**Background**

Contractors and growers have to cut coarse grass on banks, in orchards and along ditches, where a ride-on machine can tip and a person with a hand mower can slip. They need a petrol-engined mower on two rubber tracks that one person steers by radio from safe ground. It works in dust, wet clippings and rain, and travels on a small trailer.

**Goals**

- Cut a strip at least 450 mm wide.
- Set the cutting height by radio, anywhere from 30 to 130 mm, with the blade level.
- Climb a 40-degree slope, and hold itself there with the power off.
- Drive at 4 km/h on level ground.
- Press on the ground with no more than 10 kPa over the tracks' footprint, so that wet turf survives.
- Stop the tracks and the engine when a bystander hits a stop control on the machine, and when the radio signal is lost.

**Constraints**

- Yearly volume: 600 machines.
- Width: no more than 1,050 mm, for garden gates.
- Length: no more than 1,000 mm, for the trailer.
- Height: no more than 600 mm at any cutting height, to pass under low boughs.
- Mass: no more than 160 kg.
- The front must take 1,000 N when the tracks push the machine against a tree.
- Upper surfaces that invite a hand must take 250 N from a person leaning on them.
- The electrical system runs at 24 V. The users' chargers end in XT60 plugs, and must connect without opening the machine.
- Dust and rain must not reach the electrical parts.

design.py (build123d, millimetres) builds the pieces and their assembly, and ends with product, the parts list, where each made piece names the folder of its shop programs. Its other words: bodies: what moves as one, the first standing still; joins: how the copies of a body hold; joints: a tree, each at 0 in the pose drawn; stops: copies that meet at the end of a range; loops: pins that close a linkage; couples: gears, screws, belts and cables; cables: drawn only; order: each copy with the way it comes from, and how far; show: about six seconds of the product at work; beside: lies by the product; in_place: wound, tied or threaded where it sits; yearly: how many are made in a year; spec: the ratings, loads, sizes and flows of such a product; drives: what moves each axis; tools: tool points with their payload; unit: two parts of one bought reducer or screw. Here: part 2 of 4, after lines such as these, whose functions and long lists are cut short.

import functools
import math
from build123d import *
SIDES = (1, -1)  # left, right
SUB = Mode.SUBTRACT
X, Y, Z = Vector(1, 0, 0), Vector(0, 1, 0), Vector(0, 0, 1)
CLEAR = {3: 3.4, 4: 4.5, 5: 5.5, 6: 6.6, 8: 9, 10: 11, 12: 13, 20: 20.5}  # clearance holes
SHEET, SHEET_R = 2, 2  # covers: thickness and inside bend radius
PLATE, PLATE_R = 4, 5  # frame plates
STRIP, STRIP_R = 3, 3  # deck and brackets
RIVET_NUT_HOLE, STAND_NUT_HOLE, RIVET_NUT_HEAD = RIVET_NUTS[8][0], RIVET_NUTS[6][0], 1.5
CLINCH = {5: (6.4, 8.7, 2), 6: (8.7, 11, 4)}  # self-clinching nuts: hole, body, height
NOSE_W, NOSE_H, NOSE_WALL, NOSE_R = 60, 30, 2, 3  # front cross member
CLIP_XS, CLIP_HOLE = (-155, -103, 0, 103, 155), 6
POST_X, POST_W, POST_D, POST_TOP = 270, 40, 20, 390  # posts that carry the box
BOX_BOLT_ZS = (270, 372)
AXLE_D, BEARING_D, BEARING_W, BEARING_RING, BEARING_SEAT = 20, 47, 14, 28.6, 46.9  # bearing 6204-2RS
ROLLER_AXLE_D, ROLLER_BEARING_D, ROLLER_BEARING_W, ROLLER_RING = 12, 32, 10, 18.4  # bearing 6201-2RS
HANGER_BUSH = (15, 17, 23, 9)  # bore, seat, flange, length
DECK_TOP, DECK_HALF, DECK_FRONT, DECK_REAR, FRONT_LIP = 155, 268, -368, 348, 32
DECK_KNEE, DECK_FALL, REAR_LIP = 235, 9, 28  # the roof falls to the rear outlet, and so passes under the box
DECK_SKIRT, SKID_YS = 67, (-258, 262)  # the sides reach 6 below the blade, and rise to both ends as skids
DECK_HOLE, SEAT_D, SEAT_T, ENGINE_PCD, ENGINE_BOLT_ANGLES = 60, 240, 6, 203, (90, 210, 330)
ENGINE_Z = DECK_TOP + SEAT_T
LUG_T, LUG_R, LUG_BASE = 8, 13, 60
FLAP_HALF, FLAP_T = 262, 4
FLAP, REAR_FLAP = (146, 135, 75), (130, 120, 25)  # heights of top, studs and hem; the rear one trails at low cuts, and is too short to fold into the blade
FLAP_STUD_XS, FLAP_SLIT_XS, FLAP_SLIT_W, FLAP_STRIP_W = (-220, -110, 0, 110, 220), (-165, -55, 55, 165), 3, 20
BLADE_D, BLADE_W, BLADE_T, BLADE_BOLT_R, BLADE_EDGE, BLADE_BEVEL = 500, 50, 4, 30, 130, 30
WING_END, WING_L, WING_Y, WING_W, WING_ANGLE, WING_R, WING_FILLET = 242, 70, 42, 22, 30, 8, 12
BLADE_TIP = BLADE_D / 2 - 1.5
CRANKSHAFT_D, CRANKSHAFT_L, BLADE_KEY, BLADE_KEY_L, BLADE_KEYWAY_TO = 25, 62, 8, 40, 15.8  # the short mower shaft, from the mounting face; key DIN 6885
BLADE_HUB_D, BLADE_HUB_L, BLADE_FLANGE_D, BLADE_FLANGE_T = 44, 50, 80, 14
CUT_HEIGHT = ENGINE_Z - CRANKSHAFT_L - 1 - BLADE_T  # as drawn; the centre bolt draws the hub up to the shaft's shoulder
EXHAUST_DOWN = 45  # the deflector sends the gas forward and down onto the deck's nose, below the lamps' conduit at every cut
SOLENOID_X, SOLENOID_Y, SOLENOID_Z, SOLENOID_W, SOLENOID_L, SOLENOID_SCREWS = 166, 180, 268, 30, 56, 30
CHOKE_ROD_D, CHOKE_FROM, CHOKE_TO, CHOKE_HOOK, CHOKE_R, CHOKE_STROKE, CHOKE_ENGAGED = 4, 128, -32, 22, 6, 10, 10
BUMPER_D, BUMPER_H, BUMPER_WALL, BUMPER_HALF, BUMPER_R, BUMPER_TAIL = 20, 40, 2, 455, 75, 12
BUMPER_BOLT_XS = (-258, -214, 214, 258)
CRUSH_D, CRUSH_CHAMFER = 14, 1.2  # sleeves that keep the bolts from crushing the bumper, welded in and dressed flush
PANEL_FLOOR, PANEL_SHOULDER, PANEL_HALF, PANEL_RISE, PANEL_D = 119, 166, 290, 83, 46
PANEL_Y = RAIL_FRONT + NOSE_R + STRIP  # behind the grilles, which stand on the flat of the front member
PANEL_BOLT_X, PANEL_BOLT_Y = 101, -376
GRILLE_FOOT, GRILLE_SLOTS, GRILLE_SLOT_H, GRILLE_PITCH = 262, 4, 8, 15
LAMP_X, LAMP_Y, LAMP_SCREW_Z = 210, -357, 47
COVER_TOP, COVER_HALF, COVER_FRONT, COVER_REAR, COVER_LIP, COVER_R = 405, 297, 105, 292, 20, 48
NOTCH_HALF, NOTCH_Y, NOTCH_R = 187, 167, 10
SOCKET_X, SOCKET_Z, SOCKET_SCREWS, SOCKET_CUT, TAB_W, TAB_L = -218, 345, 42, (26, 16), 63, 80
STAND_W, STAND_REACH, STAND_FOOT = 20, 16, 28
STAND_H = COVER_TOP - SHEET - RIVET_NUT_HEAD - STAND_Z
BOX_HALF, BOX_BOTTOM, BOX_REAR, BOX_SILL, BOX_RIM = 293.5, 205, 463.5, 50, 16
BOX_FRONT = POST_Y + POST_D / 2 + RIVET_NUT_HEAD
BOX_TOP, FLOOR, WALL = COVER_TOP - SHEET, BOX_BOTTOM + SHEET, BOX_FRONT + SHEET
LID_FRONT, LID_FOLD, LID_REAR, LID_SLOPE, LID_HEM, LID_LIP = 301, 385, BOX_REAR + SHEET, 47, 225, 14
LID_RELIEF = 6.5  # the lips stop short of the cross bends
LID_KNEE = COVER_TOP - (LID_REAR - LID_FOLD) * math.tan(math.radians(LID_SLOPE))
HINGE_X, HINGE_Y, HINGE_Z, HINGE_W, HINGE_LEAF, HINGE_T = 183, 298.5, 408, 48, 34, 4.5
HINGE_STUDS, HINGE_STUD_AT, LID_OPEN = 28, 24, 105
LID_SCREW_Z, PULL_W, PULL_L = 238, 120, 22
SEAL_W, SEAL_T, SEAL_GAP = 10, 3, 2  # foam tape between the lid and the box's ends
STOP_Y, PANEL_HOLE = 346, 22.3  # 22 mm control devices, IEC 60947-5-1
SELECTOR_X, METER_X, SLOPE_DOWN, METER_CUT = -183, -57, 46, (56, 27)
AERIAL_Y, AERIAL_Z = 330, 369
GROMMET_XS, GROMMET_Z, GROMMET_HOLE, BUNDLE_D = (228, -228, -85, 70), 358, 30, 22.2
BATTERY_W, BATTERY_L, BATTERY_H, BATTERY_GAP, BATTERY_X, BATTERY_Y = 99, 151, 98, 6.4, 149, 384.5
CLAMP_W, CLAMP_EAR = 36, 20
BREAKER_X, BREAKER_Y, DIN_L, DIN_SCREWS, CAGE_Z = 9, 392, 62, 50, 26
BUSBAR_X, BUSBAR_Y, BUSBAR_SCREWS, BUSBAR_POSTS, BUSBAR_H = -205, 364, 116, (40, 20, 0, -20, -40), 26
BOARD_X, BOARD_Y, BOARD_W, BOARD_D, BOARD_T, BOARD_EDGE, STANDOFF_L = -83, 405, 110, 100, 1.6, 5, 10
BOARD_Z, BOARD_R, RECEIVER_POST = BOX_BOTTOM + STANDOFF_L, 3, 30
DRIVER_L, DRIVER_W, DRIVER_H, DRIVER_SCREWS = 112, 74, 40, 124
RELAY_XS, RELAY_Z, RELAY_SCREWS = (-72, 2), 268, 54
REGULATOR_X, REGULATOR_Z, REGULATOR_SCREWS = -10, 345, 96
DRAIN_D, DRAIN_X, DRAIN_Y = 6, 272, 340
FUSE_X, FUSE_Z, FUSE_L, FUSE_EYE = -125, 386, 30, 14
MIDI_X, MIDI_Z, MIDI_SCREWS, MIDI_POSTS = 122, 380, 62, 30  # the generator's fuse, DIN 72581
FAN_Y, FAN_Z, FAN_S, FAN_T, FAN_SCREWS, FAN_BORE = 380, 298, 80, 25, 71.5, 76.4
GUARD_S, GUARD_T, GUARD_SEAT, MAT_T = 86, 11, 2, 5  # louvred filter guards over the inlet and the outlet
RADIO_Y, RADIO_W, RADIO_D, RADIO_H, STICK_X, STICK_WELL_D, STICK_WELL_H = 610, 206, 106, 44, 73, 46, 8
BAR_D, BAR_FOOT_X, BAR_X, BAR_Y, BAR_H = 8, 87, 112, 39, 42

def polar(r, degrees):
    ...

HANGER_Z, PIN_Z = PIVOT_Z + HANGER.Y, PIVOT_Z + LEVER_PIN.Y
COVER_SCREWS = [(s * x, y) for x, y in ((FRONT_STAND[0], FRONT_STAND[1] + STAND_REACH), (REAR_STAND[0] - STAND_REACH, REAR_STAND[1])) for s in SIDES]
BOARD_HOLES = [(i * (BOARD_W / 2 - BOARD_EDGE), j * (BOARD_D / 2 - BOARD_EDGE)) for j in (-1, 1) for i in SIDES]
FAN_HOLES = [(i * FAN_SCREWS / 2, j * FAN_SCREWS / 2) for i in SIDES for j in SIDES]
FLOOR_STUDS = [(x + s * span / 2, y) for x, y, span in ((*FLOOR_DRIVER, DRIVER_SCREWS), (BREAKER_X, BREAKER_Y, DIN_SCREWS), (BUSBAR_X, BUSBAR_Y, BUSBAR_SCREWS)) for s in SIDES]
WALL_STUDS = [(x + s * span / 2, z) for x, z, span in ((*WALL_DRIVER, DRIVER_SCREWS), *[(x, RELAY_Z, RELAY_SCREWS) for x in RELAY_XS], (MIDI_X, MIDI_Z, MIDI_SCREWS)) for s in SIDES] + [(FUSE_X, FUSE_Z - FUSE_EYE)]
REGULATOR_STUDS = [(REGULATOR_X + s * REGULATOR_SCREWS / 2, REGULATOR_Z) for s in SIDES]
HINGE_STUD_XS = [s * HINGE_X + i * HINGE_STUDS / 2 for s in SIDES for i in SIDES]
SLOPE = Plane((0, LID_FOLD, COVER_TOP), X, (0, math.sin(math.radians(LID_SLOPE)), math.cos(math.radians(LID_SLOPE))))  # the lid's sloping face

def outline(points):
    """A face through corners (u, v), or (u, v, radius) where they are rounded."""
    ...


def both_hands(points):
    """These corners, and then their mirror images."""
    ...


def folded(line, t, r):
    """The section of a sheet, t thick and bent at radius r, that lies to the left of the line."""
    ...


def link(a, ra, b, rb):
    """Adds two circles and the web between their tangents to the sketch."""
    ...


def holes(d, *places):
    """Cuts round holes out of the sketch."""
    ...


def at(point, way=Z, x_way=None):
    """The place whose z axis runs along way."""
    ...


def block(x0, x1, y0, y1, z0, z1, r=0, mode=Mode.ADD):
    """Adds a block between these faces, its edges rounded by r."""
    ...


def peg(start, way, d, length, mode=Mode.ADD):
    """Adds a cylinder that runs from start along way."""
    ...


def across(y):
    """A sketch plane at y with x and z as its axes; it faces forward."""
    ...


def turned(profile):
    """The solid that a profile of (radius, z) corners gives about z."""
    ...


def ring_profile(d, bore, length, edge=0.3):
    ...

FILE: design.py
# ---------------------------------------------------------------- deck and cutter

ENGINE_BOLTS = [polar(ENGINE_PCD / 2, a) for a in ENGINE_BOLT_ANGLES]
DECK_TAIL = (DECK_KNEE - DECK_REAR) * math.tan(math.radians(DECK_FALL))
ROOF = [(DECK_REAR, DECK_TAIL - REAR_LIP), (DECK_REAR, DECK_TAIL), (DECK_KNEE, 0), (DECK_FRONT, 0), (DECK_FRONT, -FRONT_LIP)]  # y, and z from the deck's top
FLAP_STUD_ROWS = [(DECK_FRONT, FLAP[1]), (DECK_REAR - STRIP, REAR_FLAP[1])]  # each lip's front face; the flap hangs behind it


def make_deck_pan():
    """The deck's roof. The clippings leave to the rear, under its lip and past the rear flap."""
    with BuildPart() as pan:
        with BuildSketch(Plane.YZ):
            add(folded(ROOF, STRIP, STRIP_R))
        extrude(amount=DECK_HALF - PLATE, both=True)
        with BuildSketch():
            Circle(DECK_HOLE / 2)
            with Locations(*ENGINE_BOLTS):
                Circle(CLEAR[10] / 2)
        extrude(amount=-STRIP, mode=SUB)
        for x in FLAP_STUD_XS:
            for y, z in FLAP_STUD_ROWS:
                peg((x, y, z - DECK_TOP), Y, 5, STRIP, SUB)
    return pan.part


def make_deck_side():
    """Welded to the roof all along its edge and down both lips."""
    with BuildPart() as side:
        with BuildSketch(Plane.YZ):
            add(outline([ROOF[0], *[(*p, STRIP + STRIP_R) for p in ROOF[1:-1]], ROOF[-1], *[(y, -DECK_SKIRT, 60) for y in SKID_YS]]))
        extrude(amount=PLATE / 2, both=True)
    return side.part


def make_engine_seat():
    with BuildPart() as seat:
        with BuildSketch():
            Circle(SEAT_D / 2)
            holes(DECK_HOLE, (0, 0))
            holes(CLEAR[10], *ENGINE_BOLTS)
        extrude(amount=SEAT_T)
    return seat.part


def make_deck_lug():
    rise = HANGER_Z - DECK_TOP
    with BuildPart() as lug:
        with BuildSketch(Plane.YZ):
            add(outline(both_hands([(LUG_BASE / 2, -rise), (7, LUG_R, LUG_R)])))
            holes(HANGER_BUSH[1], (0, 0))
        extrude(amount=LUG_T / 2, both=True)
    return lug.part


def flap_outline(top, studs, hem):
    half, slit = FLAP_SLIT_W / 2, studs - FLAP_STRIP_W
    slits = [p for x in FLAP_SLIT_XS for p in ((x - half, hem), (x - half, slit, 1.2), (x + half, slit, 1.2), (x + half, hem))]
    return [(-FLAP_HALF, top, 4), (-FLAP_HALF, hem, 4), *slits, (FLAP_HALF, hem, 4), (FLAP_HALF, top, 4)]


def flap(top, studs, hem):
    with BuildPart() as sheet:
        with BuildSketch(Plane.XZ):
            add(outline(flap_outline(top, studs, hem)))
            holes(CLEAR[5], *[(x, studs) for x in FLAP_STUD_XS])
        extrude(amount=-FLAP_T)
    return sheet.part


def make_flap():
    return flap(*FLAP)


def make_rear_flap():
    return flap(*REAR_FLAP)


def make_flap_strip():
    with BuildPart() as strip:
        with BuildSketch(Plane.XZ):
            RectangleRounded(2 * FLAP_HALF - 20, FLAP_STRIP_W, 3)
            holes(CLEAR[5], *[(x, 0) for x in FLAP_STUD_XS])
        extrude(amount=-SHEET)
    return strip.part


def make_blade_blank():
    """The blade as cut and bent; it turns clockwise from above. The bar keeps its whole width, and the lift wings grow out of its trailing edge with a large fillet."""
    half, root, heel = BLADE_W / 2, WING_END - WING_L, WING_Y - 4
    tip = Vector(WING_Y, 0) + polar(WING_W, WING_ANGLE)
    with BuildPart() as arm:
        with BuildSketch():
            add(outline([(0, -half), (BLADE_TIP, -half), (WING_END, heel), (root, heel), (root, half, WING_FILLET), (0, half)]))
            holes(CLEAR[8], (BLADE_BOLT_R, 0))
        extrude(amount=BLADE_T)
        with BuildSketch(Plane.YZ.offset(root)):
            add(folded([(heel, 0), (WING_Y, 0), (tip.X, tip.Y)], BLADE_T, WING_R))
        extrude(amount=WING_L)
    with BuildPart() as blade:
        add([arm.part, arm.part.rotate(Axis.Z, 180)])
        peg((0, 0, 0), Z, 10.2, BLADE_T, SUB)
    return blade.part


def make_blade():
    run = BLADE_T / math.tan(math.radians(BLADE_BEVEL))
    with BuildPart() as bevel:
        with BuildSketch(Plane.YZ.offset(BLADE_TIP - BLADE_EDGE)):
            add(outline([(-BLADE_W / 2, 0), (run - BLADE_W / 2, BLADE_T), (-BLADE_W / 2, BLADE_T)]))
        extrude(amount=BLADE_EDGE)
    with BuildPart() as blade:
        add(make_blade_blank())
        add([bevel.part, bevel.part.rotate(Axis.Z, 180)], mode=SUB)
    return blade.part


def blade_hub_profile():
    b, r, f = CRANKSHAFT_D / 2, BLADE_HUB_D / 2, BLADE_FLANGE_D / 2
    return [(b + 0.5, 0), (f - 1, 0), (f, 1), (f, BLADE_FLANGE_T - 1), (f - 1, BLADE_FLANGE_T), (r, BLADE_FLANGE_T), (r, BLADE_HUB_L - 1), (r - 1, BLADE_HUB_L),
            (b + 0.5, BLADE_HUB_L), (b, BLADE_HUB_L - 0.5), (b, 0.5)]


def make_blade_hub():
    with BuildPart() as hub:
        add(turned(blade_hub_profile()))
        block(0, BLADE_KEYWAY_TO, -BLADE_KEY / 2, BLADE_KEY / 2, 0, BLADE_HUB_L, mode=SUB)
        for s in SIDES:
            peg((s * BLADE_BOLT_R, 0, 0), Z, 8, BLADE_FLANGE_T, SUB)  # M8
    return hub.part


def make_solenoid_plate():
    rise = SOLENOID_Z - DECK_TOP
    with BuildPart() as plate:
        with BuildSketch(Plane.YZ):
            add(outline([(-35, -rise), (35, -rise), (24, 12, 5), (-24, 12, 5)]))
            holes(CLEAR[4], *[(s * SOLENOID_SCREWS / 2, 0) for s in SIDES])
        extrude(amount=PLATE)
    return plate.part


def make_solenoid_frame():
    w, half = SOLENOID_W / 2, SOLENOID_L / 2
    with BuildPart() as frame:
        block(-w, w, -half, half, -13, 13, 1)
        block(3 - w, w - 3, 3 - half, half - 3, -14, 14, mode=SUB)
        peg((0, half - 3, 0), -Y, 21, SOLENOID_L - 6)  # coil
        peg((0, -half, 0), Y, 11.1, 45, SUB)
        for s in SIDES:
            peg((w, s * SOLENOID_SCREWS / 2, 0), -X, 4, 3, SUB)  # M4
    return frame.part


def make_solenoid_plunger():
    end = CHOKE_FROM - SOLENOID_Y - CHOKE_ENGAGED
    with BuildPart() as plunger:
        peg((0, 5, 0), -Y, 11, 5 - end)
        peg((0, end + 20, 0), Y, 18, 2)
        peg((0, end, 0), Y, CHOKE_ROD_D, 13, SUB)  # M4
    return plunger.part


def make_choke_rod():
    with BuildPart() as rod:
        with BuildLine(Plane.YZ) as path:
            FilletPolyline((CHOKE_FROM, 0), (CHOKE_TO, 0), (CHOKE_TO, -CHOKE_HOOK), radius=CHOKE_R)
        with BuildSketch(across(CHOKE_FROM)):
            Circle(CHOKE_ROD_D / 2)
        sweep(path=path.line)
    return rod.part


# The engine's pieces: the mounting face is z = 0 and the crankshaft is the z axis.
SHROUD_SKIRT, SHROUD_WALL, SHROUD_RECESS = 212, 4.5, 2
SHROUD_ROWS = [(140, 108, 267), (90, 119, 279), (45, 124, 283), (0, 128, 284), (-45, 131, 284), (-85, 132, 280), (-125, 124, 272),
               (-160, 112, 261), (-185, 98, 249), (-203, 83, 238), (-214, 68, 229), (-219, 52, 222)]  # y, half width, top
MESH_EDGE = [(107, 52), (110, 5), (106, -45), (93, -87), (74, -122), (52, -153), (25, -175)]
MESH_SPINE = [(25, -175), (25, -135), (30, -89), (41, -42), (55, 0), (69, 28), (86, 45), (107, 52)]
MESH_CELL, MESH_HOLE = 10, 8
SHROUD_SEAM = [(111, 90), (113.5, 22), (111, -32), (99.5, -84), (79, -126), (53, -159), (26, -178), (0, -182)]  # round the top panel
CYLINDER_X, CYLINDER_Z, HEAD_X, HEAD_FRONT = 12, 94, 32, -204
CASE_TOP, COWL_TOP = 160, 216
CRANK_SHOULDER = CUT_HEIGHT + BLADE_T + BLADE_HUB_L - ENGINE_Z
FUEL_CAP, OIL_CAP, STARTER, GRIP, PLUG, BOWL = (88, 121, 246), (-145, 12, 158), (-92, 72, 40), (-77, 95, 210), (-36, -196, 109), (120, -160, 78)


def shroud_body(inset):
    """The engine cover's dome, less inset at the sides, top and front."""
    sections = []
    for k, (y, half, top) in enumerate(SHROUD_ROWS):
        steep = max(0, k - 6) / 5
        y, half, rise, low = y + inset * (steep if k else 1), half - inset, top - SHROUD_SKIRT - inset, SHROUD_SKIRT - inset / 2
        arch = [Vector(half * math.copysign(abs(p.X) ** 0.77, p.X), y, low + (rise + inset / 2) * abs(p.Y) ** 0.77) for p in (polar(1, 15 * i) for i in range(13))]
        sections.append(Wire([Edge.make_spline(arch, parameters=list(range(13))), Edge.make_line(arch[-1], arch[0])]))
    return Solid.make_loft(sections)


def curve(*runs):
    """A face whose edge is splines, each through one run of points."""
    return Face(Wire([Edge.make_spline([Vector(p) for p in run]) if len(run) > 2 else Edge.make_line(*run) for run in runs]))


def make_engine_shroud():
    panel = curve(MESH_EDGE, MESH_SPINE)
    crease = curve(both_hands([(105, -112), (92, -149), (75, -180), (55, -202), (31, -210.5), (0, -212.5)]), both_hands([(-105, -112), (-99, -150), (-84, -184), (-63, -206), (-32, -214.5), (0, -215.5)]))
    inner = [(x * 0.987, y * 0.993) for x, y in SHROUD_SEAM]
    seam = curve(both_hands(SHROUD_SEAM), [(-SHROUD_SEAM[0][0], SHROUD_SEAM[0][1]), (-inner[0][0], inner[0][1])], both_hands(inner)[::-1], [inner[0], SHROUD_SEAM[0]])
    band = curve(both_hands([(61, -171), (30, -186), (0, -189)]), both_hands([(-61, -171), (-42, -198), (0, -207)]))
    shield = outline(both_hands([(13, -151), (11, -168), (0, -179)]))
    recesses = [panel, panel.mirror(Plane.YZ), seam, crease, band, shield,
                outline(both_hands([(8, -49), (8, -147)])), outline(both_hands([(14, 137), (11.5, 54)]))]
    cells = [Vector(MESH_CELL * math.sqrt(3) / 2 * i, MESH_CELL * (j + i % 2 / 2)) for i in range(3, 15) for j in range(-20, 7)]
    cells = [(p, min(MESH_HOLE / 2, 0.85 * (panel.outer_wire().distance_to(p) - 0.4))) for p in cells if panel.is_inside(p)]  # smaller at the rim
    with BuildPart() as shroud:
        add(shroud_body(0) - shroud_body(SHROUD_WALL))
        for face in recesses:
            add(Solid.extrude(face.moved(Pos(0, 0, SHROUD_SKIRT + 8)), 90 * Z) - shroud_body(SHROUD_RECESS), mode=SUB, clean=False)
        add(turned([(0, 262), (15, 262), (15, 270), (44, 270), (44, 285), (43, 286), (0, 286)]), clean=False)  # badge, screwed to the recoil starter
        with BuildSketch(Plane.XY.offset(SHROUD_SKIRT - 5)):
            with Locations(*[(0, y) for y in (-64, -80, -97, -116)]):
                Rectangle(11, 6)
            with Locations((0, -136)):
                Rectangle(14, 16)
            with Locations(*[(0, y) for y in (60, 73, 86, 99, 114)]):
                Rectangle(21, 6)
            for s in SIDES:
                for r in (56, 66):
                    SlotArc(CenterArc((0, 0), r, 90 - s * 24, -s * (47 - (r - 56) / 2)), 5)
                for r, sweep_angle in ((52, 13), (61, 9), (70, 6)):
                    SlotArc(CenterArc((0, 0), r, -90 + s * math.degrees(17 / r), s * sweep_angle), 4.5)
            # scallops for the fuel cap and the starter grip
            add(outline([(135, 82), (112, 82), (80, 66, 40), (42, 92, 30), (33, 131, 4), (-33, 131, 4), (-51, 116, 6), (-53, 84, 15), (-78, 62, 18), (-112, 82), (-135, 82), (-135, 160), (135, 160)]))
        extrude(amount=90, mode=SUB, clean=False)
        with BuildSketch(Plane.XY.offset(SHROUD_SKIRT - 5)):
            hexagons = [outline([tuple(p + polar(r * 2 / math.sqrt(3), a))[:2] for a in range(0, 360, 60)]) for p, r in cells if r > 1.3]
            add(hexagons + [-h.mirror(Plane.YZ) for h in hexagons])
        extrude(amount=90, mode=SUB, clean=False)
    return shroud.part


def make_engine_block():
    with BuildPart() as case:
        with BuildSketch():
            for p in ENGINE_BOLTS:
                link((0, 0), 70, p, 13)
        extrude(amount=18)
        add(turned([(0, 18), (74, 18), (84, 40), (84, 135), (72, CASE_TOP), (0, CASE_TOP)]))
        peg((CYLINDER_X, -60, CYLINDER_Z), -Y, 84, 105)
        for k in range(8):  # cooling fins
            block(CYLINDER_X - 56, CYLINDER_X + 64, -90 - 9 * k - 3, -90 - 9 * k, CYLINDER_Z - 52, CYLINDER_Z + 52)
        block(HEAD_X - 50, HEAD_X + 46, HEAD_FRONT, -163, CYLINDER_Z - 46, CYLINDER_Z + 46, 6)
        for k in range(6):
            block(-48, -10, -196, -165, CYLINDER_Z - 42 + 16 * k, CYLINDER_Z - 38 + 16 * k)
        block(-50, -10, -190, -165, CYLINDER_Z - 30, CYLINDER_Z + 30)
        peg((-45, -178, CYLINDER_Z + 10), -X, 28, 37)  # exhaust port
        peg((HEAD_X + 40, -183, CYLINDER_Z + 15), X, 30, 22)  # inlet port
        peg((-70, OIL_CAP[1], 45), -X, 26, 80)  # oil filler
        peg(OIL_CAP, -Z, 26, 123)
        with BuildSketch(Plane.XY.offset(STARTER[2])):  # pad for the starter
            link((0, 0), 60, STARTER[:2], 29)
        extrude(amount=-12)
        peg((0, 0, 26), Z, 144, 114, SUB)  # crank room and bore
        peg((CYLINDER_X, -40, CYLINDER_Z), -Y, 70, 120, SUB)
        peg((0, 0, 0), Z, 30.1, CASE_TOP, SUB)
        for p in ENGINE_BOLTS:
            peg(p, Z, 10, 18, SUB)  # M10
    return case.part


def make_crankshaft():
    r, end = CRANKSHAFT_D / 2, -CRANKSHAFT_L
    with BuildPart() as shaft:
        add(turned([(0, end), (r - 0.5, end), (r, end + 0.5), (r, CRANK_SHOULDER), (15, CRANK_SHOULDER), (15, 26.2), (22, 26.2), (22, 60), (52, 60), (52, 78), (15, 78),
                    (15, 110), (52, 110), (52, 128), (22, 128), (22, 139.8), (15, 139.8), (15, 204), (0, 204)]))
        peg((0, 0, end), Z, 10, 34, SUB)  # M10
        with BuildSketch(Plane.YZ.offset(r - 4)):
            with Locations((0, CRANK_SHOULDER - BLADE_HUB_L / 2 + 1)):
                SlotOverall(BLADE_KEY_L, BLADE_KEY, rotation=90)
        extrude(amount=BLADE_KEY, mode=SUB)
    return shaft.part


def make_generator_stator():
    with BuildPart() as stator:
        add(turned([(18, CASE_TOP), (36, CASE_TOP), (36, 166), (70, 166), (70, 190), (18, 190)]))
        with PolarLocations(56, 18), Locations((0, 0, 178)):
            Box(30, 6, 24, mode=SUB)
    return stator.part


def make_flywheel():  # with the generator's magnets and the cooling fan
    with BuildPart() as flywheel:
        add(turned([(15, 194), (71, 194), (71, 165), (82, 165), (82, 200), (15, 200)]))
        with PolarLocations(64, 16), Locations((0, 0, 205)):
            Box(34, 2, 10)
    return flywheel.part


def make_flywheel_brake():
    """A spring presses its shoe on the flywheel's rim; drawn as the magnet holds it off."""
    floor = CASE_TOP + 2  # the cowl's
    with BuildPart() as brake:
        block(-12, 12, -58, -40, CASE_TOP, floor + 2)  # foot on the crankcase
        block(-12, 12, -90, -45, floor, floor + 2)
        block(-35, 35, -96, -70, floor, floor + 30)  # shoe
        peg((0, 0, floor + 2), Z, 165.2, 40, SUB)
        block(-15, 15, -136, -95, floor, floor + 30)  # spring and magnet
    return brake.part


def make_engine_cowl():
    with BuildPart() as cowl:
        with BuildSketch(Plane.XY.offset(CASE_TOP)):
            Circle(104)
            add(outline([(-100, 0), (-100, -100, 30), (-66, -205, 25), (72, -205, 20), (90, -150, 20), (100, 0)]))
        extrude(amount=COWL_TOP - CASE_TOP - 5)
        add(turned([(0, 205), (98, 205), (98, COWL_TOP + 4), (72, 232), (58, 262), (0, 262)]))  # recoil starter
        block(GRIP[0] - 9, GRIP[0] + 12, 55, GRIP[1] + 15, GRIP[2] - 14, GRIP[2])  # rope guide
        with BuildSketch(Plane.XY.offset(CASE_TOP + 2)):
            Circle(94)
            add(outline([(-80, 0), (-60, -200), (66, -200), (80, 0)]))
        extrude(amount=46, mode=SUB)
        add(turned([(0, 205), (92, 205), (92, COWL_TOP + 2), (69, 230), (56, 259), (0, 259)]), mode=SUB)
        peg((0, 0, CASE_TOP), Z, 120, 3, SUB)
        for x in range(-40, 51, 15):
            block(x - 4, x + 4, -206, -199, 180, 200, mode=SUB)
        with PolarLocations(66, 16), Locations((0, 0, 246)):
            Box(24, 12, 20, mode=SUB)  # air inlets
    return cowl.part


def make_fuel_tank():
    with BuildPart() as tank:
        with BuildSketch(Plane.XY.offset(120)):
            add(outline([(-62, 84), (124, 60, 10), (124, 148, 28), (-62, 146, 12)]))
        extrude(amount=90)
        fillet(tank.faces().filter_by(Axis.Z).edges(), 6)
        peg((0, 0, 100), Z, 208, 120, SUB)
        peg(FUEL_CAP, -Z, 40, 41)
    return tank.part


def make_fuel_cap():
    with BuildPart() as cap:
        add(turned([(0, 0), (28, 0), (28, 16), (24, 22, 3), (15, 22), (15, 21), (0, 21)]))
        with PolarLocations(31, 8), Locations((0, 0, 7)):
            Cylinder(5.5, 14, mode=SUB)
    return cap.part


def make_starter_grip():
    with BuildPart() as grip:
        block(-11, 11, -20, 26, 60, 80, 8)
        block(-7, 7, -9, 13, 0, 66)
    return grip.part


def make_oil_cap():
    with BuildPart() as cap:
        add(turned([(0, 0), (21, 0), (21, 7), (18, 10), (0, 10)]))
        block(-21, 21, -2.5, 2.5, 6, 22, 2)
    return cap.part


def make_starter_motor():
    with BuildPart() as motor:
        add(turned([(0, 0), (26, 0), (29, 3), (29, 90), (22, 100), (22, 110), (0, 110)]))
        peg((0, 20, 60), Y, 8, 20)  # terminal
    return motor.part


def make_muffler():
    with BuildPart() as muffler:
        block(-160, -82, -236, -102, 68, 140, 14)
        outlet = at((-158, -220, 105), -X, (0, -math.cos(math.radians(EXHAUST_DOWN)), -math.sin(math.radians(EXHAUST_DOWN))))
        with Locations(outlet):
            add(turned([(0, 0), (17, 0), (17, 10.5), (21, 10.5), (21, 29, 9), (0, 29)]))  # outlet, under a deflector cup
            add(turned([(0, 4), (13, 4), (13, 12), (19.5, 12), (19.5, 27.5, 7.5), (0, 27.5)]), mode=SUB)
            block(0, 22, -17, 17, 12, 27.5, mode=SUB)  # the cup's mouth
        for y in (-200, -135):
            peg((-120, y, 138), Z, 7, 9.5)
    return muffler.part


def make_muffler_guard():
    with BuildPart() as guard:
        block(-168, -75, -246, -93, 62, 149, 8)
        with BuildSketch(Plane.XY.offset(138)):  # the rim where its two pressings meet
            add(outline([(-171, -249, 11), (-75, -249, 8), (-75, -90, 8), (-171, -90, 11)]))
        extrude(amount=2)
        block(-166.5, -76.5, -244.5, -94.5, 63.5, 147.5, 6.5, SUB)
        with BuildSketch(Plane.XY.offset(140)):
            with Locations(*[(x, -166) for x in (-145, -129, -111, -96)]):
                SlotOverall(110, 9, rotation=90)
            with Locations((-129, -236), (-100, -236), (-159, -234), (-159, -104)):
                RectangleRounded(13, 18, 3)
        extrude(amount=12, mode=SUB)
        with BuildSketch(across(-240)):
            with Locations(*[(x, 102) for x in (-152, -136, -120, -104, -88)]):
                SlotOverall(58, 10, rotation=90)
        extrude(amount=10, mode=SUB)
        with BuildSketch(Plane.YZ.offset(-170)):
            with Locations(*[(-150, z) for z in (78, 95, 112, 129)]):
                SlotOverall(84, 9)
            with Locations((-220, 105)):
                Circle(18)
        extrude(amount=6, mode=SUB)
        peg((-80, -178, CYLINDER_Z + 10), X, 36, 10, SUB)
    return guard.part


def make_valve_cover():
    bolt = make_flange_bolt(6, 2)
    with BuildPart() as cover:
        with BuildSketch(Plane.XZ):
            RectangleRounded(96, 84, 12)
        extrude(amount=3)
        with BuildSketch(Plane.XZ.offset(3)):
            add(outline(both_hands([(35, 37, 14), (35, -39, 28)])))
        extrude(amount=34, taper=8)
        fillet(cover.faces().sort_by(Axis.Y)[0].edges(), 7)
        block(-23, 23, -29, -8, 14, 40, 4)  # breather
        block(-8, 8, -38, -30, 2, 9, 2)
        add([bolt.moved(at((x, -3, z), -Y)) for x in (-41, 41) for z in (-34, 34)])
    return cover.part


def make_plug_boot():
    return turned([(0, 0), (9, 0), (9, 18), (7, 22), (7, 36, 4), (0, 36)])


def make_air_cleaner():
    with BuildPart() as cleaner:
        block(94, 168, -214, -98, 78, 168, 4)
        block(160, 172, -217, -80, 64, 171, 3)
        with BuildSketch(Plane.YZ.offset(172)):
            with Locations((-148, 118)):
                RectangleRounded(134, 104, 10)
        extrude(amount=22, taper=10)
        fillet(cleaner.faces().sort_by(Axis.X)[-1].edges(), 5)
        for y in (-187, -114):  # catches
            block(148, 166, y - 13, y + 13, 166, 175, 2)
        for y in (-169, -132):  # the cover's hinge ribs
            block(156, 161, y - 1, y + 1, 166, 173)
        block(176, 177, -216, -80, 167.5, 171, mode=SUB)
        block(150, 151, -215, -213.2, 78, 168, mode=SUB)
        block(100, 118, -216, -212, 120, 124)
        block(90, 101, -152, -90, 158, 180, mode=SUB)
    return cleaner.part


def make_carburettor():
    """What stands out below the air cleaner: the float bowl, and the valve that shuts off the main jet when it has no current"""
    return turned([(0, 0), (21, 0), (21, -3), (20, -3), (20, -26, 6), (7, -26), (7, -31), (10, -31), (10, -56, 2), (0, -56)])


CONTROL_Z = SOLENOID_Z - ENGINE_Z - 16


def make_choke_guide():
    """The carburettor's control plate, with the slot that guides and stops the choke slide."""
    with BuildPart() as plate:
        block(84, 158, -62, 4, CONTROL_Z - 4, CONTROL_Z - 2)
        block(150, 158, -76, -8, CONTROL_Z - 4, CONTROL_Z + 12)
        peg((154, -70, CONTROL_Z + 11), Z, 10, 5)
        block(150, 158, CHOKE_TO - 8, CHOKE_TO + 8 + CHOKE_STROKE, CONTROL_Z - 0.1, CONTROL_Z + 4.1, mode=SUB)
    return plate.part


def make_choke_slide():
    with BuildPart() as slide:
        block(147, SOLENOID_X + 8, CHOKE_TO - 8, CHOKE_TO + 8, CONTROL_Z, CONTROL_Z + 4)
        for x in (147, 158.1):  # cheeks on both sides of the guide
            block(x, x + 2.9, CHOKE_TO - 8, CHOKE_TO + 8, CONTROL_Z, CONTROL_Z + 8)
        peg((SOLENOID_X, CHOKE_TO, CONTROL_Z), Z, CHOKE_ROD_D + 0.1, 4, SUB)
    return slide.part


# ---------------------------------------------------------------- bumper, lamps and cover


def make_bumper():
    with BuildPart() as bumper:
        with BuildLine() as path:
            FilletPolyline((-BUMPER_HALF, BUMPER_R + BUMPER_TAIL), (-BUMPER_HALF, 0), (BUMPER_HALF, 0), (BUMPER_HALF, BUMPER_R + BUMPER_TAIL), radius=BUMPER_R)
        with BuildSketch(across(BUMPER_R + BUMPER_TAIL)):
            with Locations((-BUMPER_HALF, 0)):
                RectangleRounded(BUMPER_D, BUMPER_H, NOSE_R)
                RectangleRounded(BUMPER_D - 2 * BUMPER_WALL, BUMPER_H - 2 * BUMPER_WALL, NOSE_R - BUMPER_WALL, mode=SUB)
        sweep(path=path.line)
        for x in BUMPER_BOLT_XS:
            peg((x, -BUMPER_D / 2, 0), Y, CRUSH_D, BUMPER_D, SUB)
    return bumper.part


CRUSH_PROFILE = ring_profile(CRUSH_D, CLEAR[8], BUMPER_D)
CRUSH_PROFILE[1:5] = ring_profile(CRUSH_D, CLEAR[8], BUMPER_D, CRUSH_CHAMFER)[1:5]  # the welds lie in these chamfers


def make_bumper_sleeve():
    return turned(CRUSH_PROFILE)


def make_lamp_panel():
    with BuildPart() as panel:
        with BuildSketch(Plane.XZ):
            add(folded(both_hands([(PANEL_HALF, PANEL_RISE), (PANEL_SHOULDER, PANEL_RISE), (PANEL_FLOOR, STRIP)]), STRIP, STRIP_R))
        extrude(amount=-PANEL_D)
        for s in SIDES:
            peg((s * PANEL_BOLT_X, PANEL_BOLT_Y - PANEL_Y, 0), Z, CLEAR[10], STRIP, SUB)
    return panel.part


def make_lamp_grille():
    with BuildPart() as grille:
        with BuildSketch(Plane.XZ):
            add(outline([(PANEL_FLOOR, 0), (GRILLE_FOOT, 0, 2), (PANEL_HALF, PANEL_RISE - 12, 2), (PANEL_HALF, PANEL_RISE), (PANEL_SHOULDER, PANEL_RISE, STRIP + STRIP_R), (PANEL_FLOOR, STRIP)]))
            for k in range(1, GRILLE_SLOTS + 1):
                inner, outer = 135 + 8 * k, 243 + 5 * k
                with Locations(((inner + outer) / 2, GRILLE_PITCH * k)):
                    SlotOverall(outer - inner, GRILLE_SLOT_H, mode=SUB)
        extrude(amount=STRIP / 2, both=True)
    return grille.part


def make_lamp_body():
    with BuildPart() as lamp:
        block(-42, 42, -33, -8, 24, 72, 4)
        for x in range(-32, 33, 8):
            block(x - 1, x + 1, -9, 6, 30, 68)  # cooling fins
        block(-39, 39, -34, -31, 27, 69, mode=SUB)
        peg((0, 6, LAMP_SCREW_Z), -Y, 14, 15)
        peg((0, 6, LAMP_SCREW_Z), -Y, 6, 12, SUB)  # M6
    return lamp.part


def make_lamp_lens():
    with BuildPart() as lens:
        block(-39, 39, -34, -31, 27, 69)
        for x in (-26, 0, 26):
            for z in (38, 58):
                peg((x, -34, z), -Y, 17, 1.5)
    return lens.part


def make_lamp_bracket():
    with BuildPart() as bracket:
        with BuildSketch(Plane.YZ):
            add(folded([(-22, 0), (17, 0), (17, 30), (8.5, 36), (8.5, 56)], 2.5, 2))
        extrude(amount=18, both=True)
        peg((0, 0, 0), Z, CLEAR[8], 2.5, SUB)
        peg((0, 6, LAMP_SCREW_Z), Y, CLEAR[6], 2.5, SUB)
    return bracket.part


def make_conduit_clip():
    with BuildPart() as clip:
        peg((-3, 0, 9), X, 16, 6)
        block(-5, 5, -5, 5, 0, 2)
        peg((-3, 0, 9), X, 12, 6, SUB)
        add(turned([(0, 0), (CLIP_HOLE / 2, 0), (CLIP_HOLE / 2, -NOSE_WALL), (CLIP_HOLE / 2 + 0.5, -NOSE_WALL), (2, -7), (0, -7)]))
        block(-1, 1, -4, 4, -7, -0.5, mode=SUB)
    return clip.part

def make_cover_stand():
    with BuildPart() as stand:
        with BuildSketch(Plane.YZ):
            add(folded([(-STAND_FOOT, 0), (PLATE / 2, 0), (PLATE / 2, STAND_H - PLATE), (STAND_FOOT, STAND_H - PLATE)], PLATE, PLATE_R))
        extrude(amount=STAND_W / 2, both=True)
        peg((0, -STAND_REACH, 0), Z, CLEAR[6], PLATE, SUB)
        peg((0, STAND_REACH, STAND_H), -Z, STAND_NUT_HOLE, PLATE, SUB)
    return stand.part


def make_rear_cover():
    zone = SHEET + SHEET_R + 1
    edge, front, rear = COVER_HALF - zone, COVER_FRONT + zone, COVER_REAR - zone
    lip_end, lip_half = COVER_REAR - COVER_R - 2, edge - COVER_R - 3 * SHEET
    with BuildPart() as cover:
        with BuildSketch():
            half = [(lip_half + SHEET, rear), (lip_half + SHEET, COVER_REAR), (edge, COVER_REAR, COVER_R), (edge, front), (NOTCH_HALF, front), (NOTCH_HALF, NOTCH_Y, NOTCH_R)]
            add(outline(half + [(-x, *rest) for x, *rest in half[::-1]]))
            holes(CLEAR[6], *COVER_SCREWS)
        extrude(amount=-SHEET)
        with BuildSketch(across(lip_end)):  # side lips
            add(folded([(COVER_HALF, -COVER_LIP), (COVER_HALF, 0), (edge, 0)], SHEET, SHEET_R))
            add(folded([(-edge, 0), (-COVER_HALF, 0), (-COVER_HALF, -COVER_LIP)], SHEET, SHEET_R))
        extrude(amount=lip_end - front)
        with BuildSketch(Plane.YZ.offset(NOTCH_HALF), Plane.YZ.offset(-edge)):  # front lips
            add(folded([(front, 0), (COVER_FRONT, 0), (COVER_FRONT, -COVER_LIP)], SHEET, SHEET_R))
        extrude(amount=edge - NOTCH_HALF)
        with BuildSketch(Plane.YZ):  # rear lip, which carries a leaning hand
            add(folded([(COVER_REAR, -COVER_LIP), (COVER_REAR, 0), (rear, 0)], SHEET, SHEET_R))
        extrude(amount=lip_half, both=True)
        with BuildSketch(across(COVER_FRONT)):  # tab for the charging socket
            add(outline([(-NOTCH_HALF, -COVER_LIP), (-NOTCH_HALF - TAB_W, -COVER_LIP), (-NOTCH_HALF - TAB_W, -TAB_L, 8), (-NOTCH_HALF, -TAB_L, 8)]))
            with Locations((SOCKET_X, SOCKET_Z - COVER_TOP)):
                Rectangle(*SOCKET_CUT, mode=SUB)
                holes(CLEAR[3], *[(s * SOCKET_SCREWS / 2, 0) for s in SIDES])
        extrude(amount=-SHEET)
    return cover.part


def make_charging_socket():
    with BuildPart() as socket:
        with BuildSketch():
            for s in SIDES:
                link((0, 0), 13, (s * SOCKET_SCREWS / 2, 0), 5.5)
            holes(CLEAR[3], *[(s * SOCKET_SCREWS / 2, 0) for s in SIDES])
        extrude(amount=3)
        block(-16, 16, -12, 12, 2, 13, 2.5)  # sprung cap
        peg((-11, 13, 6), X, 6, 22)
        block(-7, 7, -16, -10, 9, 12)
        block(0.2 - SOCKET_CUT[0] / 2, SOCKET_CUT[0] / 2 - 0.2, 0.2 - SOCKET_CUT[1] / 2, SOCKET_CUT[1] / 2 - 0.2, -22, 0)
    return socket.part


# ---------------------------------------------------------------- electrical box


def make_box_body():
    half = BOX_HALF - SHEET
    with BuildPart() as box:
        with BuildSketch(Plane.YZ):
            add(folded([(BOX_FRONT + BOX_RIM, BOX_TOP), (BOX_FRONT, BOX_TOP), (BOX_FRONT, BOX_BOTTOM), (BOX_REAR, BOX_BOTTOM), (BOX_REAR, BOX_BOTTOM + BOX_SILL)], SHEET, SHEET_R))
        extrude(amount=half, both=True)
        with BuildSketch(across(WALL)):
            for d, places in ((CLEAR[8], [(s * POST_X, z) for s in SIDES for z in BOX_BOLT_ZS]), (GROMMET_HOLE, [(x, GROMMET_Z) for x in GROMMET_XS]),
                              (4, WALL_STUDS + REGULATOR_STUDS), (CLINCH[5][0], [(x, HINGE_Z - HINGE_STUD_AT) for x in HINGE_STUD_XS])):
                with Locations(*places):
                    Circle(d / 2)
        extrude(amount=SHEET, mode=SUB)
        with BuildSketch(Plane.XY.offset(BOX_BOTTOM)):
            for d, places in ((4, FLOOR_STUDS), (4.2, [(BOARD_X + x, BOARD_Y + y) for x, y in BOARD_HOLES]), (CLINCH[6][0], [(BATTERY_X, BATTERY_Y)]),
                              (DRAIN_D, [(s * DRAIN_X, DRAIN_Y) for s in SIDES])):
                with Locations(*places):
                    Circle(d / 2)
        extrude(amount=SHEET, mode=SUB)
        peg((0, BOX_REAR, LID_SCREW_Z), -Y, CLINCH[6][0], SHEET, SUB)
    return box.part


def under_lid(depth, front, rear):
    """The line that lies so deep under the lid's top and slope, from the rear to the front."""
    slope = math.radians(LID_SLOPE)
    return [(rear, COVER_TOP - (rear - LID_FOLD) * math.tan(slope) - depth / math.cos(slope)), (LID_FOLD - depth * math.tan(slope / 2), COVER_TOP - depth), (front, COVER_TOP - depth)]


def box_end(aerial):
    with BuildPart() as end:
        with BuildSketch(Plane.YZ):
            add(outline([(BOX_FRONT, BOX_BOTTOM, 4), (BOX_REAR, BOX_BOTTOM, 4), *[(*p, 2) for p in under_lid(SHEET + SEAL_GAP, BOX_FRONT, BOX_REAR)]]))
            holes(FAN_BORE, (FAN_Y, FAN_Z))
            holes(CLEAR[4], *[(FAN_Y + y, FAN_Z + z) for y, z in FAN_HOLES])
            if aerial:
                holes(10.2, (AERIAL_Y, AERIAL_Z))
        extrude(amount=SHEET / 2, both=True)
    return end.part


def make_box_end_left():
    return box_end(False)


def make_box_end_right():
    return box_end(True)


def make_lid():
    zone = SHEET + SHEET_R + 1
    edge, slope_l = COVER_HALF - zone, (LID_REAR - LID_FOLD) / math.cos(math.radians(LID_SLOPE))
    lips = [folded([(COVER_HALF, -LID_LIP), (COVER_HALF, 0), (edge, 0)], SHEET, SHEET_R), folded([(-edge, 0), (-COVER_HALF, 0), (-COVER_HALF, -LID_LIP)], SHEET, SHEET_R)]
    with BuildPart() as lid:
        with BuildSketch(Plane.YZ):
            add(folded([(LID_REAR, LID_HEM), (LID_REAR, LID_KNEE), (LID_FOLD, COVER_TOP), (LID_FRONT, COVER_TOP)], SHEET, SHEET_R))
        extrude(amount=edge, both=True)
        with BuildSketch(Plane((0, LID_FOLD - LID_RELIEF, COVER_TOP), X, -Y)):
            add(lips)
        extrude(amount=LID_FOLD - LID_RELIEF - LID_FRONT)
        with BuildSketch(Plane(SLOPE.from_local_coords((0, slope_l - LID_RELIEF, 0)), X, -SLOPE.y_dir)):
            add(lips)
        extrude(amount=slope_l - 2 * LID_RELIEF)
        with BuildSketch(across(LID_REAR)):  # the pull hangs below the box, so that four fingers hook behind it
            add(outline(both_hands([(PULL_W / 2, LID_HEM), (PULL_W / 2, BOX_BOTTOM - PULL_L, 10)])))
        extrude(amount=SHEET)
        with BuildSketch(Plane.XY.offset(COVER_TOP)):
            with Locations((0, STOP_Y)):
                Circle(PANEL_HOLE / 2)
            with Locations(*[(x, HINGE_Y + HINGE_STUD_AT + 6) for x in HINGE_STUD_XS]):
                Circle(CLEAR[5] / 2)
            with Locations(*[(s * HINGE_X, LID_FRONT) for s in SIDES]):
                Rectangle(HINGE_W + 2, 2 * (BOX_FRONT + 0.5 - LID_FRONT))
        extrude(amount=-SHEET, mode=SUB)
        with BuildSketch(SLOPE):
            with Locations((SELECTOR_X, SLOPE_DOWN)):
                Circle(PANEL_HOLE / 2)
            with Locations((METER_X, SLOPE_DOWN)):
                Rectangle(*METER_CUT)
        extrude(amount=-SHEET, mode=SUB)
        peg((0, LID_REAR, LID_SCREW_Z), -Y, CLEAR[6] + 1, SHEET, SUB)
    return lid.part


def make_lid_seal():
    with BuildPart() as seal:
        with BuildSketch(Plane.YZ):
            add(folded(under_lid(SHEET, BOX_FRONT + BOX_RIM + 1, BOX_REAR - 1), SEAL_T, 0.5))
        extrude(amount=SEAL_W / 2, both=True)
    return seal.part


# The hinge's leaves: the pin is the x axis.
KNUCKLE_D, KNUCKLE_HALF = 9, 12


def make_hinge_box_leaf():
    back = BOX_FRONT - HINGE_Y
    with BuildPart() as leaf:
        block(-HINGE_W / 2, HINGE_W / 2, back - HINGE_T, back, -HINGE_LEAF, -6)
        with BuildSketch(Plane.YZ.offset(KNUCKLE_HALF), Plane.YZ.offset(-HINGE_W / 2)):
            Circle(KNUCKLE_D / 2)
            add(outline([(0, 0), (0, -5), (back - HINGE_T, -10), (back - 1, -7), (KNUCKLE_D / 2 - 0.5, -2)]))
            stop = COVER_TOP + HINGE_T - HINGE_Z
            add(outline([(0, stop), (8, stop), (8, stop + 2), (0, KNUCKLE_D / 2)]).rotate(Axis.Z, LID_OPEN))
        extrude(amount=HINGE_W / 2 - KNUCKLE_HALF)
        peg((-KNUCKLE_HALF, 0, 0), X, 4, 2 * KNUCKLE_HALF)
        for s in SIDES:
            peg((s * HINGE_STUDS / 2, back, -HINGE_STUD_AT), -Y, CLEAR[5], HINGE_T, SUB)
    return leaf.part


def make_hinge_lid_leaf():
    under = COVER_TOP - HINGE_Z
    with BuildPart() as leaf:
        with BuildSketch(Plane.XY.offset(under)):
            add(outline([(-HINGE_W / 2, 6), (HINGE_W / 2, 6), (HINGE_W / 2, HINGE_LEAF + 1, 4), (-HINGE_W / 2, HINGE_LEAF + 1, 4)]))
        extrude(amount=HINGE_T)
        block(0.05 - KNUCKLE_HALF, KNUCKLE_HALF - 0.05, 0, 7, under, under + HINGE_T)
        peg((0.05 - KNUCKLE_HALF, 0, 0), X, KNUCKLE_D, 2 * KNUCKLE_HALF - 0.1)
        peg((-KNUCKLE_HALF, 0, 0), X, 4.05, 2 * KNUCKLE_HALF, SUB)
        for s in SIDES:
            peg((s * HINGE_STUDS / 2, HINGE_STUD_AT + 6, under), -Z, 5, 10)  # M5
    return leaf.part


def control_body(profile):
    """The body of a 22 mm control, with the slot that keys its contact block."""
    with BuildPart() as body:
        add(turned(profile))
        block(-1.6, 1.6, 9, 12, profile[0][1], profile[0][1] + 5, mode=SUB)
    return body.part


def make_stop_body():
    return control_body([(0, -13), (11, -13), (11, 0), (14.75, 0), (14.75, 10), (13.75, 11), (9.15, 11), (9.15, 3), (0, 3)])


def make_stop_head():
    with BuildPart() as head:
        add(turned([(0, 8), (9.1, 8), (9.1, 16), (18, 16), (19, 17), (19, 30, 6), (0, 31)]))
        with PolarLocations(19.6, 24), Locations((0, 0, 20)):
            Cylinder(1.2, 8, mode=SUB)
    return head.part


def make_stop_label():
    return turned([(11.1, 0), (30, 0), (30, 1), (11.1, 1)])


def make_ring_nut():
    with BuildPart() as nut:
        add(turned([(11, 0), (14.5, 0), (14.5, -5), (11, -5)]))
        with PolarLocations(14.6, 12):
            Cylinder(1.2, 10, mode=SUB)
    return nut.part


def make_contact_block():
    with BuildPart() as contacts:
        block(-15, 15, -15, 15, -6, 5)
        peg((0, 0, 0), Z, 22.1, 5, SUB)  # the collar that carries the fixing ring
        block(-1.5, 1.5, 9.1, 12, 0, 4.5)
        for x in (-5, 5):
            block(x - 4.85, x + 4.85, -19, 19, -32, -6)
            for s in SIDES:
                peg((x, s * 14, -32), Z, 6.5, 3, SUB)  # screw terminals
    return contacts.part


def make_selector_body():
    return control_body([(0, -12), (11, -12), (11, 0), (15, 0), (15, 7.5), (13.5, 9), (11.65, 9), (11.65, 2), (0, 2)])


def make_selector_knob():
    with BuildPart() as knob:
        peg((0, 0, 2), Z, 23.2, 8)
        with BuildSketch(Plane.XY.offset(9.5)):
            RectangleRounded(8, 27, 3.5)
        extrude(amount=15, taper=3)
    return knob.part


def make_meter():
    w, h = METER_CUT[0] / 2 - 0.1, METER_CUT[1] / 2 - 0.1
    with BuildPart() as meter:
        with BuildSketch():
            RectangleRounded(2 * w + 5, 2 * h + 5, 2)
        extrude(amount=2)
        block(-20, 20, -8, 6, 1.4, 2, mode=SUB)  # display
        for x in (-12, -2):
            peg((x, 11, 2), Z, 4, 0.8)
        block(-w, w, -h, h, -16, 0)
        for s in SIDES:  # catches
            with BuildSketch(Plane.XZ):
                add(outline([(s * w, -SHEET), (s * (w + 0.7), -SHEET), (s * w, -8)]))
            extrude(amount=5, both=True)
            block(*sorted((s * (w - 1.2), s * (w - 3))), -h, h, -14, 0, mode=SUB)
    return meter.part


def make_aerial():
    return turned([(0, -12), (5, -12), (5, 0), (8, 0), (8, 6), (7.5, 6), (7, 66, 2), (0, 66)])


def make_grommet():
    r = GROMMET_HOLE / 2
    return turned([(12, 2.2), (18.5, 2.2, 0.8), (18.5, 0), (r, 0), (r, -SHEET), (16.8, -SHEET), (16.8, -SHEET - 1), (r - 0.5, -SHEET - 4), (12, -SHEET - 4)])


BATTERY_POSTS = (30, -62)  # x to each side, y


def make_battery():
    with BuildPart() as battery:
        with BuildSketch():
            RectangleRounded(BATTERY_W - 1, BATTERY_L - 1, 4)
        extrude(amount=BATTERY_H - 14)
        with BuildSketch(Plane.XY.offset(BATTERY_H - 14)):
            RectangleRounded(BATTERY_W, BATTERY_L, 4)
        extrude(amount=14)
        for s in SIDES:
            peg((s * BATTERY_POSTS[0], BATTERY_POSTS[1], BATTERY_H), Z, 12, 5)
    return battery.part


def make_battery_clamp():
    half = BATTERY_W + BATTERY_GAP / 2 + STRIP + 3.5
    with BuildPart() as clamp:
        with BuildSketch(Plane.XZ):
            add(folded([(half, STRIP - CLAMP_EAR), (half, STRIP), (-half, STRIP), (-half, STRIP - CLAMP_EAR)], STRIP, STRIP_R))
        extrude(amount=CLAMP_W / 2, both=True)
        peg((0, 0, 0), Z, CLEAR[6], STRIP, SUB)
    return clamp.part


def make_din_rail():  # 35 x 7.5, EN 60715
    with BuildPart() as rail:
        with BuildSketch(Plane.YZ):
            add(outline(both_hands([(13.5, 0), (13.5, 6.5), (17.5, 6.5), (17.5, 7.5), (12.5, 7.5), (12.5, 1)])[:6] + [(-12.5, 1), (-12.5, 7.5), (-17.5, 7.5), (-17.5, 6.5), (-13.5, 6.5), (-13.5, 0)]))
        extrude(amount=DIN_L / 2, both=True)
        for s in SIDES:
            peg((s * DIN_SCREWS / 2, 0, 0), Z, CLEAR[4], 1, SUB)
    return rail.part


def make_breaker():
    with BuildPart() as breaker:
        with BuildSketch(Plane.YZ):
            add(outline(both_hands([(17.5, 7.5), (17.5, 6.5), (16.8, 6.5), (18, 3), (19.2, 3), (19.2, 14), (21, 14), (21, 3), (40, 3), (40, 52), (22.5, 52), (22.5, 72)])))
        extrude(amount=18, both=True)
        block(-16, 16, -10, -2, 71, 82, 2)  # handle
        for x in (-9, 9):
            for s in SIDES:
                peg((x, s * 32, 52), -Z, 8, 6, SUB)  # the screw over each cage
                peg((x, s * 40, CAGE_Z), -s * Y, 7, 10, SUB)
    return breaker.part


def make_busbar():
    with BuildPart() as bar:
        block(-BUSBAR_SCREWS / 2 - 6, BUSBAR_SCREWS / 2 + 6, -10, 10, 0, 2)
        block(BUSBAR_POSTS[-1] - 9, BUSBAR_POSTS[0] + 9, -10, 10, 0, 12)
        for x in BUSBAR_POSTS:
            peg((x, 0, 0), Z, 5, BUSBAR_H)
        for s in SIDES:
            peg((s * BUSBAR_SCREWS / 2, 0, 0), Z, CLEAR[4], 2, SUB)
    return bar.part


def make_midi_fuse():
    with BuildPart() as holder:
        block(-MIDI_SCREWS / 2 - 6, MIDI_SCREWS / 2 + 6, -7, 7, 0, 2)
        block(-23, 23, -10, 10, 0, 12)
        block(-8, 8, -6, 6, 12, 18, 1)  # the fuse
        for s in SIDES:
            peg((s * MIDI_POSTS / 2, 0, 0), Z, 5, 26)
            peg((s * MIDI_SCREWS / 2, 0, 0), Z, CLEAR[4], 2, SUB)
    return holder.part


def make_motor_driver():
    with BuildPart() as driver:
        block(-DRIVER_L / 2, DRIVER_L / 2, -DRIVER_W / 2, DRIVER_W / 2, 0, DRIVER_H - 4)
        for y in range(-30, 31, 10):
            block(4 - DRIVER_L / 2, DRIVER_L / 2 - 4, y - 1.5, y + 1.5, DRIVER_H - 4, DRIVER_H)
        block(-DRIVER_SCREWS / 2 - 6, DRIVER_SCREWS / 2 + 6, -12, 12, 0, 2)
        for s in SIDES:
            peg((s * DRIVER_SCREWS / 2, 0, 0), Z, CLEAR[4], 2, SUB)
    return driver.part


def make_power_relay():
    with BuildPart() as relay:
        block(-RELAY_SCREWS / 2 - 7, RELAY_SCREWS / 2 + 7, -11, 11, 0, 2)
        peg((0, -22, 21), Y, 40, 36)  # coil can
        block(-21, 21, 14, 30, 2, 42, 2)
        for s in SIDES:
            peg((s * 12, 30, 24), Y, 6, 14)  # stud terminals
            peg((s * RELAY_SCREWS / 2, 0, 0), Z, CLEAR[4], 2, SUB)
    return relay.part


def make_regulator():
    with BuildPart() as regulator:
        block(-40, 40, -32, 32, 0, 16)
        for x in range(-36, 37, 9):
            block(x - 1.5, x + 1.5, -32, 32, 16, 32)
        block(-REGULATOR_SCREWS / 2 - 7, REGULATOR_SCREWS / 2 + 7, -10, 10, 0, 2)
        for s in SIDES:
            peg((s * REGULATOR_SCREWS / 2, 0, 0), Z, CLEAR[4], 2, SUB)
    return regulator.part


def make_fuse_holder():
    with BuildPart() as holder:
        block(-FUSE_L / 2, FUSE_L / 2, -7, 7, 0, 18, 1.5)
        block(-12, 12, -5.5, 5.5, 17, 30, 2)  # cap over the blade fuse
        block(-6, 6, 5, FUSE_EYE + 6, 0, 2)
        peg((0, FUSE_EYE, 0), Z, CLEAR[4], 2, SUB)
    return holder.part


def make_control_board():
    with BuildPart() as board:
        with BuildSketch():
            RectangleRounded(BOARD_W, BOARD_D, BOARD_R)
            holes(3.2, *BOARD_HOLES)
        extrude(amount=BOARD_T)
    return board.part


def make_receiver():
    reach = BOARD_HOLES[0][0]
    with BuildPart() as receiver:
        block(7 - reach, reach - 7, -6, 40, 0, 24, 2)
        block(-reach - 4, reach + 4, -5, 5, 0, 3)
        for s in SIDES:
            peg((s * reach, 0, 0), Z, CLEAR[3], 3, SUB)
    return receiver.part


def make_fan_frame():
    with BuildPart() as frame:
        with BuildSketch(Plane.XY, Plane.XY.offset(FAN_T - 4)):
            RectangleRounded(FAN_S, FAN_S, 3.5)
        extrude(amount=4)
        peg((0, 0, 0), Z, FAN_S - 0.4, FAN_T)
        for x, y in FAN_HOLES:
            peg((x, y, 0), Z, 8, FAN_T)
            peg((x, y, 0), Z, 4.3, FAN_T, SUB)
        peg((0, 0, 0), Z, FAN_BORE, FAN_T, SUB)
        peg((0, 0, 0), Z, 35, 3)
        with PolarLocations(27.5, 4), Locations((0, 0, 1.5)):
            Box(23, 4, 3)
    return frame.part


def make_fan_guard():
    with BuildPart() as guard:
        with BuildSketch():
            RectangleRounded(GUARD_S, GUARD_S, 4)
            holes(CLEAR[4], *FAN_HOLES)
        extrude(amount=GUARD_T)
        peg((0, 0, 0), Z, FAN_BORE + 2, MAT_T, SUB)
        for x, y in FAN_HOLES:
            peg((x, y, GUARD_SEAT), Z, 9, GUARD_T, SUB)
        with BuildSketch(Plane.YZ):  # louvres that fall outward
            for y in range(-24, 25, 8):
                add(outline([(y, MAT_T - 0.1), (y + 6, MAT_T - 0.1), (y, GUARD_T), (y - 6, GUARD_T)]))
        extrude(amount=28, both=True, mode=SUB)
    return guard.part


def make_filter_mat():
    with BuildPart() as mat:
        peg((0, 0, 0), Z, FAN_BORE + 2, MAT_T)
    return mat.part


def make_fan_rotor():
    with BuildPart() as rotor:
        peg((0, 0, 3), Z, 35, 21)
        with PolarLocations(26, 7), Locations(Location((0, 0, 14), (40, 0, 0))):
            Box(20, 22, 1.2)
    return rotor.part


# ---------------------------------------------------------------- transmitter


def make_transmitter():
    with BuildPart() as case:
        with BuildSketch():
            RectangleRounded(RADIO_W, RADIO_D, 22)
        extrude(amount=RADIO_H)
        fillet(case.faces().filter_by(Axis.Z).edges(), 4)
        with BuildSketch(Plane.XY.offset(RADIO_H - 12)):  # the case's joint
            RectangleRounded(RADIO_W + 2, RADIO_D + 2, 23)
            RectangleRounded(RADIO_W - 2, RADIO_D - 2, 21, mode=SUB)
        extrude(amount=1, mode=SUB)
        block(-36, 36, -26, 18, RADIO_H - 1.5, RADIO_H, mode=SUB)  # display
        with Locations((0, 28, RADIO_H)), GridLocations(12.5, 0, 6, 1):
            Cylinder(4, 4)  # buttons
        peg((0, -39, RADIO_H), Z, 15, 14)  # knob
        for s in SIDES:
            peg((s * STICK_X, 0, RADIO_H), -Z, STICK_WELL_D, STICK_WELL_H, SUB)
            for x in (38, 54, 70):  # toggles
                peg((s * x, -41, RADIO_H), Z, 10, 4)
                peg((s * x, -41, RADIO_H), (0, -1, 4), 3.5, 18)
    return case.part


def make_transmitter_stick():
    r = STICK_WELL_D / 2
    return turned([(0, 0), (r, 0), (r, STICK_WELL_H + 1), (r - 3, STICK_WELL_H + 1), (r - 5, 4), (10, 4), (3, 12), (3, 24), (5.5, 25), (5.5, 38, 2), (0, 38)])


def make_transmitter_guard():
    half = [(BAR_FOOT_X, BAR_Y, 0), (BAR_FOOT_X, BAR_Y, 12), (BAR_X, BAR_Y, BAR_H)]
    with BuildPart() as guard:
        with BuildLine() as path:
            FilletPolyline(*half, *[(x, -y, z) for x, y, z in half[::-1]], radius=12)
        with BuildSketch():
            with Locations(half[0]):
                Circle(BAR_D / 2)
        sweep(path=path.line)
    return guard.part


# ---------------------------------------------------------------- standard parts

HEXAGON = {3: (5.5, 2, 2.4), 4: (7, 2.8, 3.2), 5: (8, 3.5, 4.7), 6: (10, 4, 5.2), 8: (13, 5.3, 6.8), 10: (16, 6.4, 8.4), 12: (18, 7.5, 10.8),
           16: (24, 10, 14.8), 20: (30, 12.5, 18)}  # across flats, bolt head, nut
NYLON_COLLAR = {3: 1.6, 4: 1.8, 5: 1.5, 6: 1.8, 8: 2.4, 10: 3, 12: 3.6, 16: 4.8, 20: 6}
FLANGE_HEAD = {6: (10, 6.6, 14.2, 1.1), 8: (13, 8.1, 18, 1.2), 10: (15, 9.2, 22.3, 1.5)}  # DIN 6921
PAN_HEAD = {3: (5.6, 2.4), 4: (8, 3.1), 5: (9.5, 3.7)}


def hexagon(flats, height):
    corner, edge = flats / math.sqrt(3), flats * 0.062
    with BuildPart() as head:
        with BuildSketch():
            RegularPolygon(flats / 2, 6, major_radius=False)
        extrude(amount=height)
        add(turned([(0, 0), (flats / 2, 0), (corner + 0.01, edge), (corner + 0.01, height - edge), (flats / 2, height), (0, height)]), mode=Mode.INTERSECT)
    return head.part


def shank(d, length):
    return turned([(0, 0), (d / 2, 0), (d / 2, 0.6 - length), (d / 2 - 0.6, -length), (0, -length)])


@functools.cache
def make_hex_bolt(d, length):
    with BuildPart() as bolt:
        add([hexagon(*HEXAGON[d][:2]), shank(d, length)])
    return bolt.part


@functools.cache
def make_flange_bolt(d, length):
    flats, height, flange, rim = FLANGE_HEAD[d]
    with BuildPart() as bolt:
        add([hexagon(flats, height), shank(d, length), turned([(0, 0), (flange / 2, 0), (flange / 2, rim), (flats / 2 - 0.1, rim + 1.1), (0, rim + 1.1)])])
    return bolt.part


@functools.cache
def make_pan_screw(d, length):
    across_head, height = PAN_HEAD[d]
    with BuildPart() as screw:
        add([turned([(0, 0), (across_head / 2, 0), (across_head / 2, height * 0.45), (across_head * 0.3, height), (0, height)]), shank(d, length)])
        for a in (0, 90):
            with Locations(Location((0, 0, height), (0, 0, a))):
                Box(d * 0.9, d * 0.2, height, mode=SUB)
    return screw.part


@functools.cache
def make_nut(d, height=None, nylon=False):
    flats, _, full = HEXAGON[d]
    with BuildPart() as nut:
        add(hexagon(flats, height or full))
        if nylon:
            add(turned([(0, full), (0.47 * flats, full), (0.4 * flats, full + NYLON_COLLAR[d]), (0, full + NYLON_COLLAR[d])]))
        peg((0, 0, 0), Z, d, 2 * full, SUB)
    return nut.part


def make_washer(bore, d, t):
    return turned([(bore / 2, 0), (d / 2, 0), (d / 2, t), (bore / 2, t)])


def make_bearing_ring(inner):  # 6204-2RS
    return make_washer(AXLE_D, BEARING_RING, BEARING_W) if inner else turned(ring_profile(BEARING_D, BEARING_RING + 0.2, BEARING_W))


def make_roller_bearing_ring(inner):  # 6201-2RS
    return make_washer(ROLLER_AXLE_D, ROLLER_RING, ROLLER_BEARING_W) if inner else turned(ring_profile(ROLLER_BEARING_D, ROLLER_RING + 0.2, ROLLER_BEARING_W))
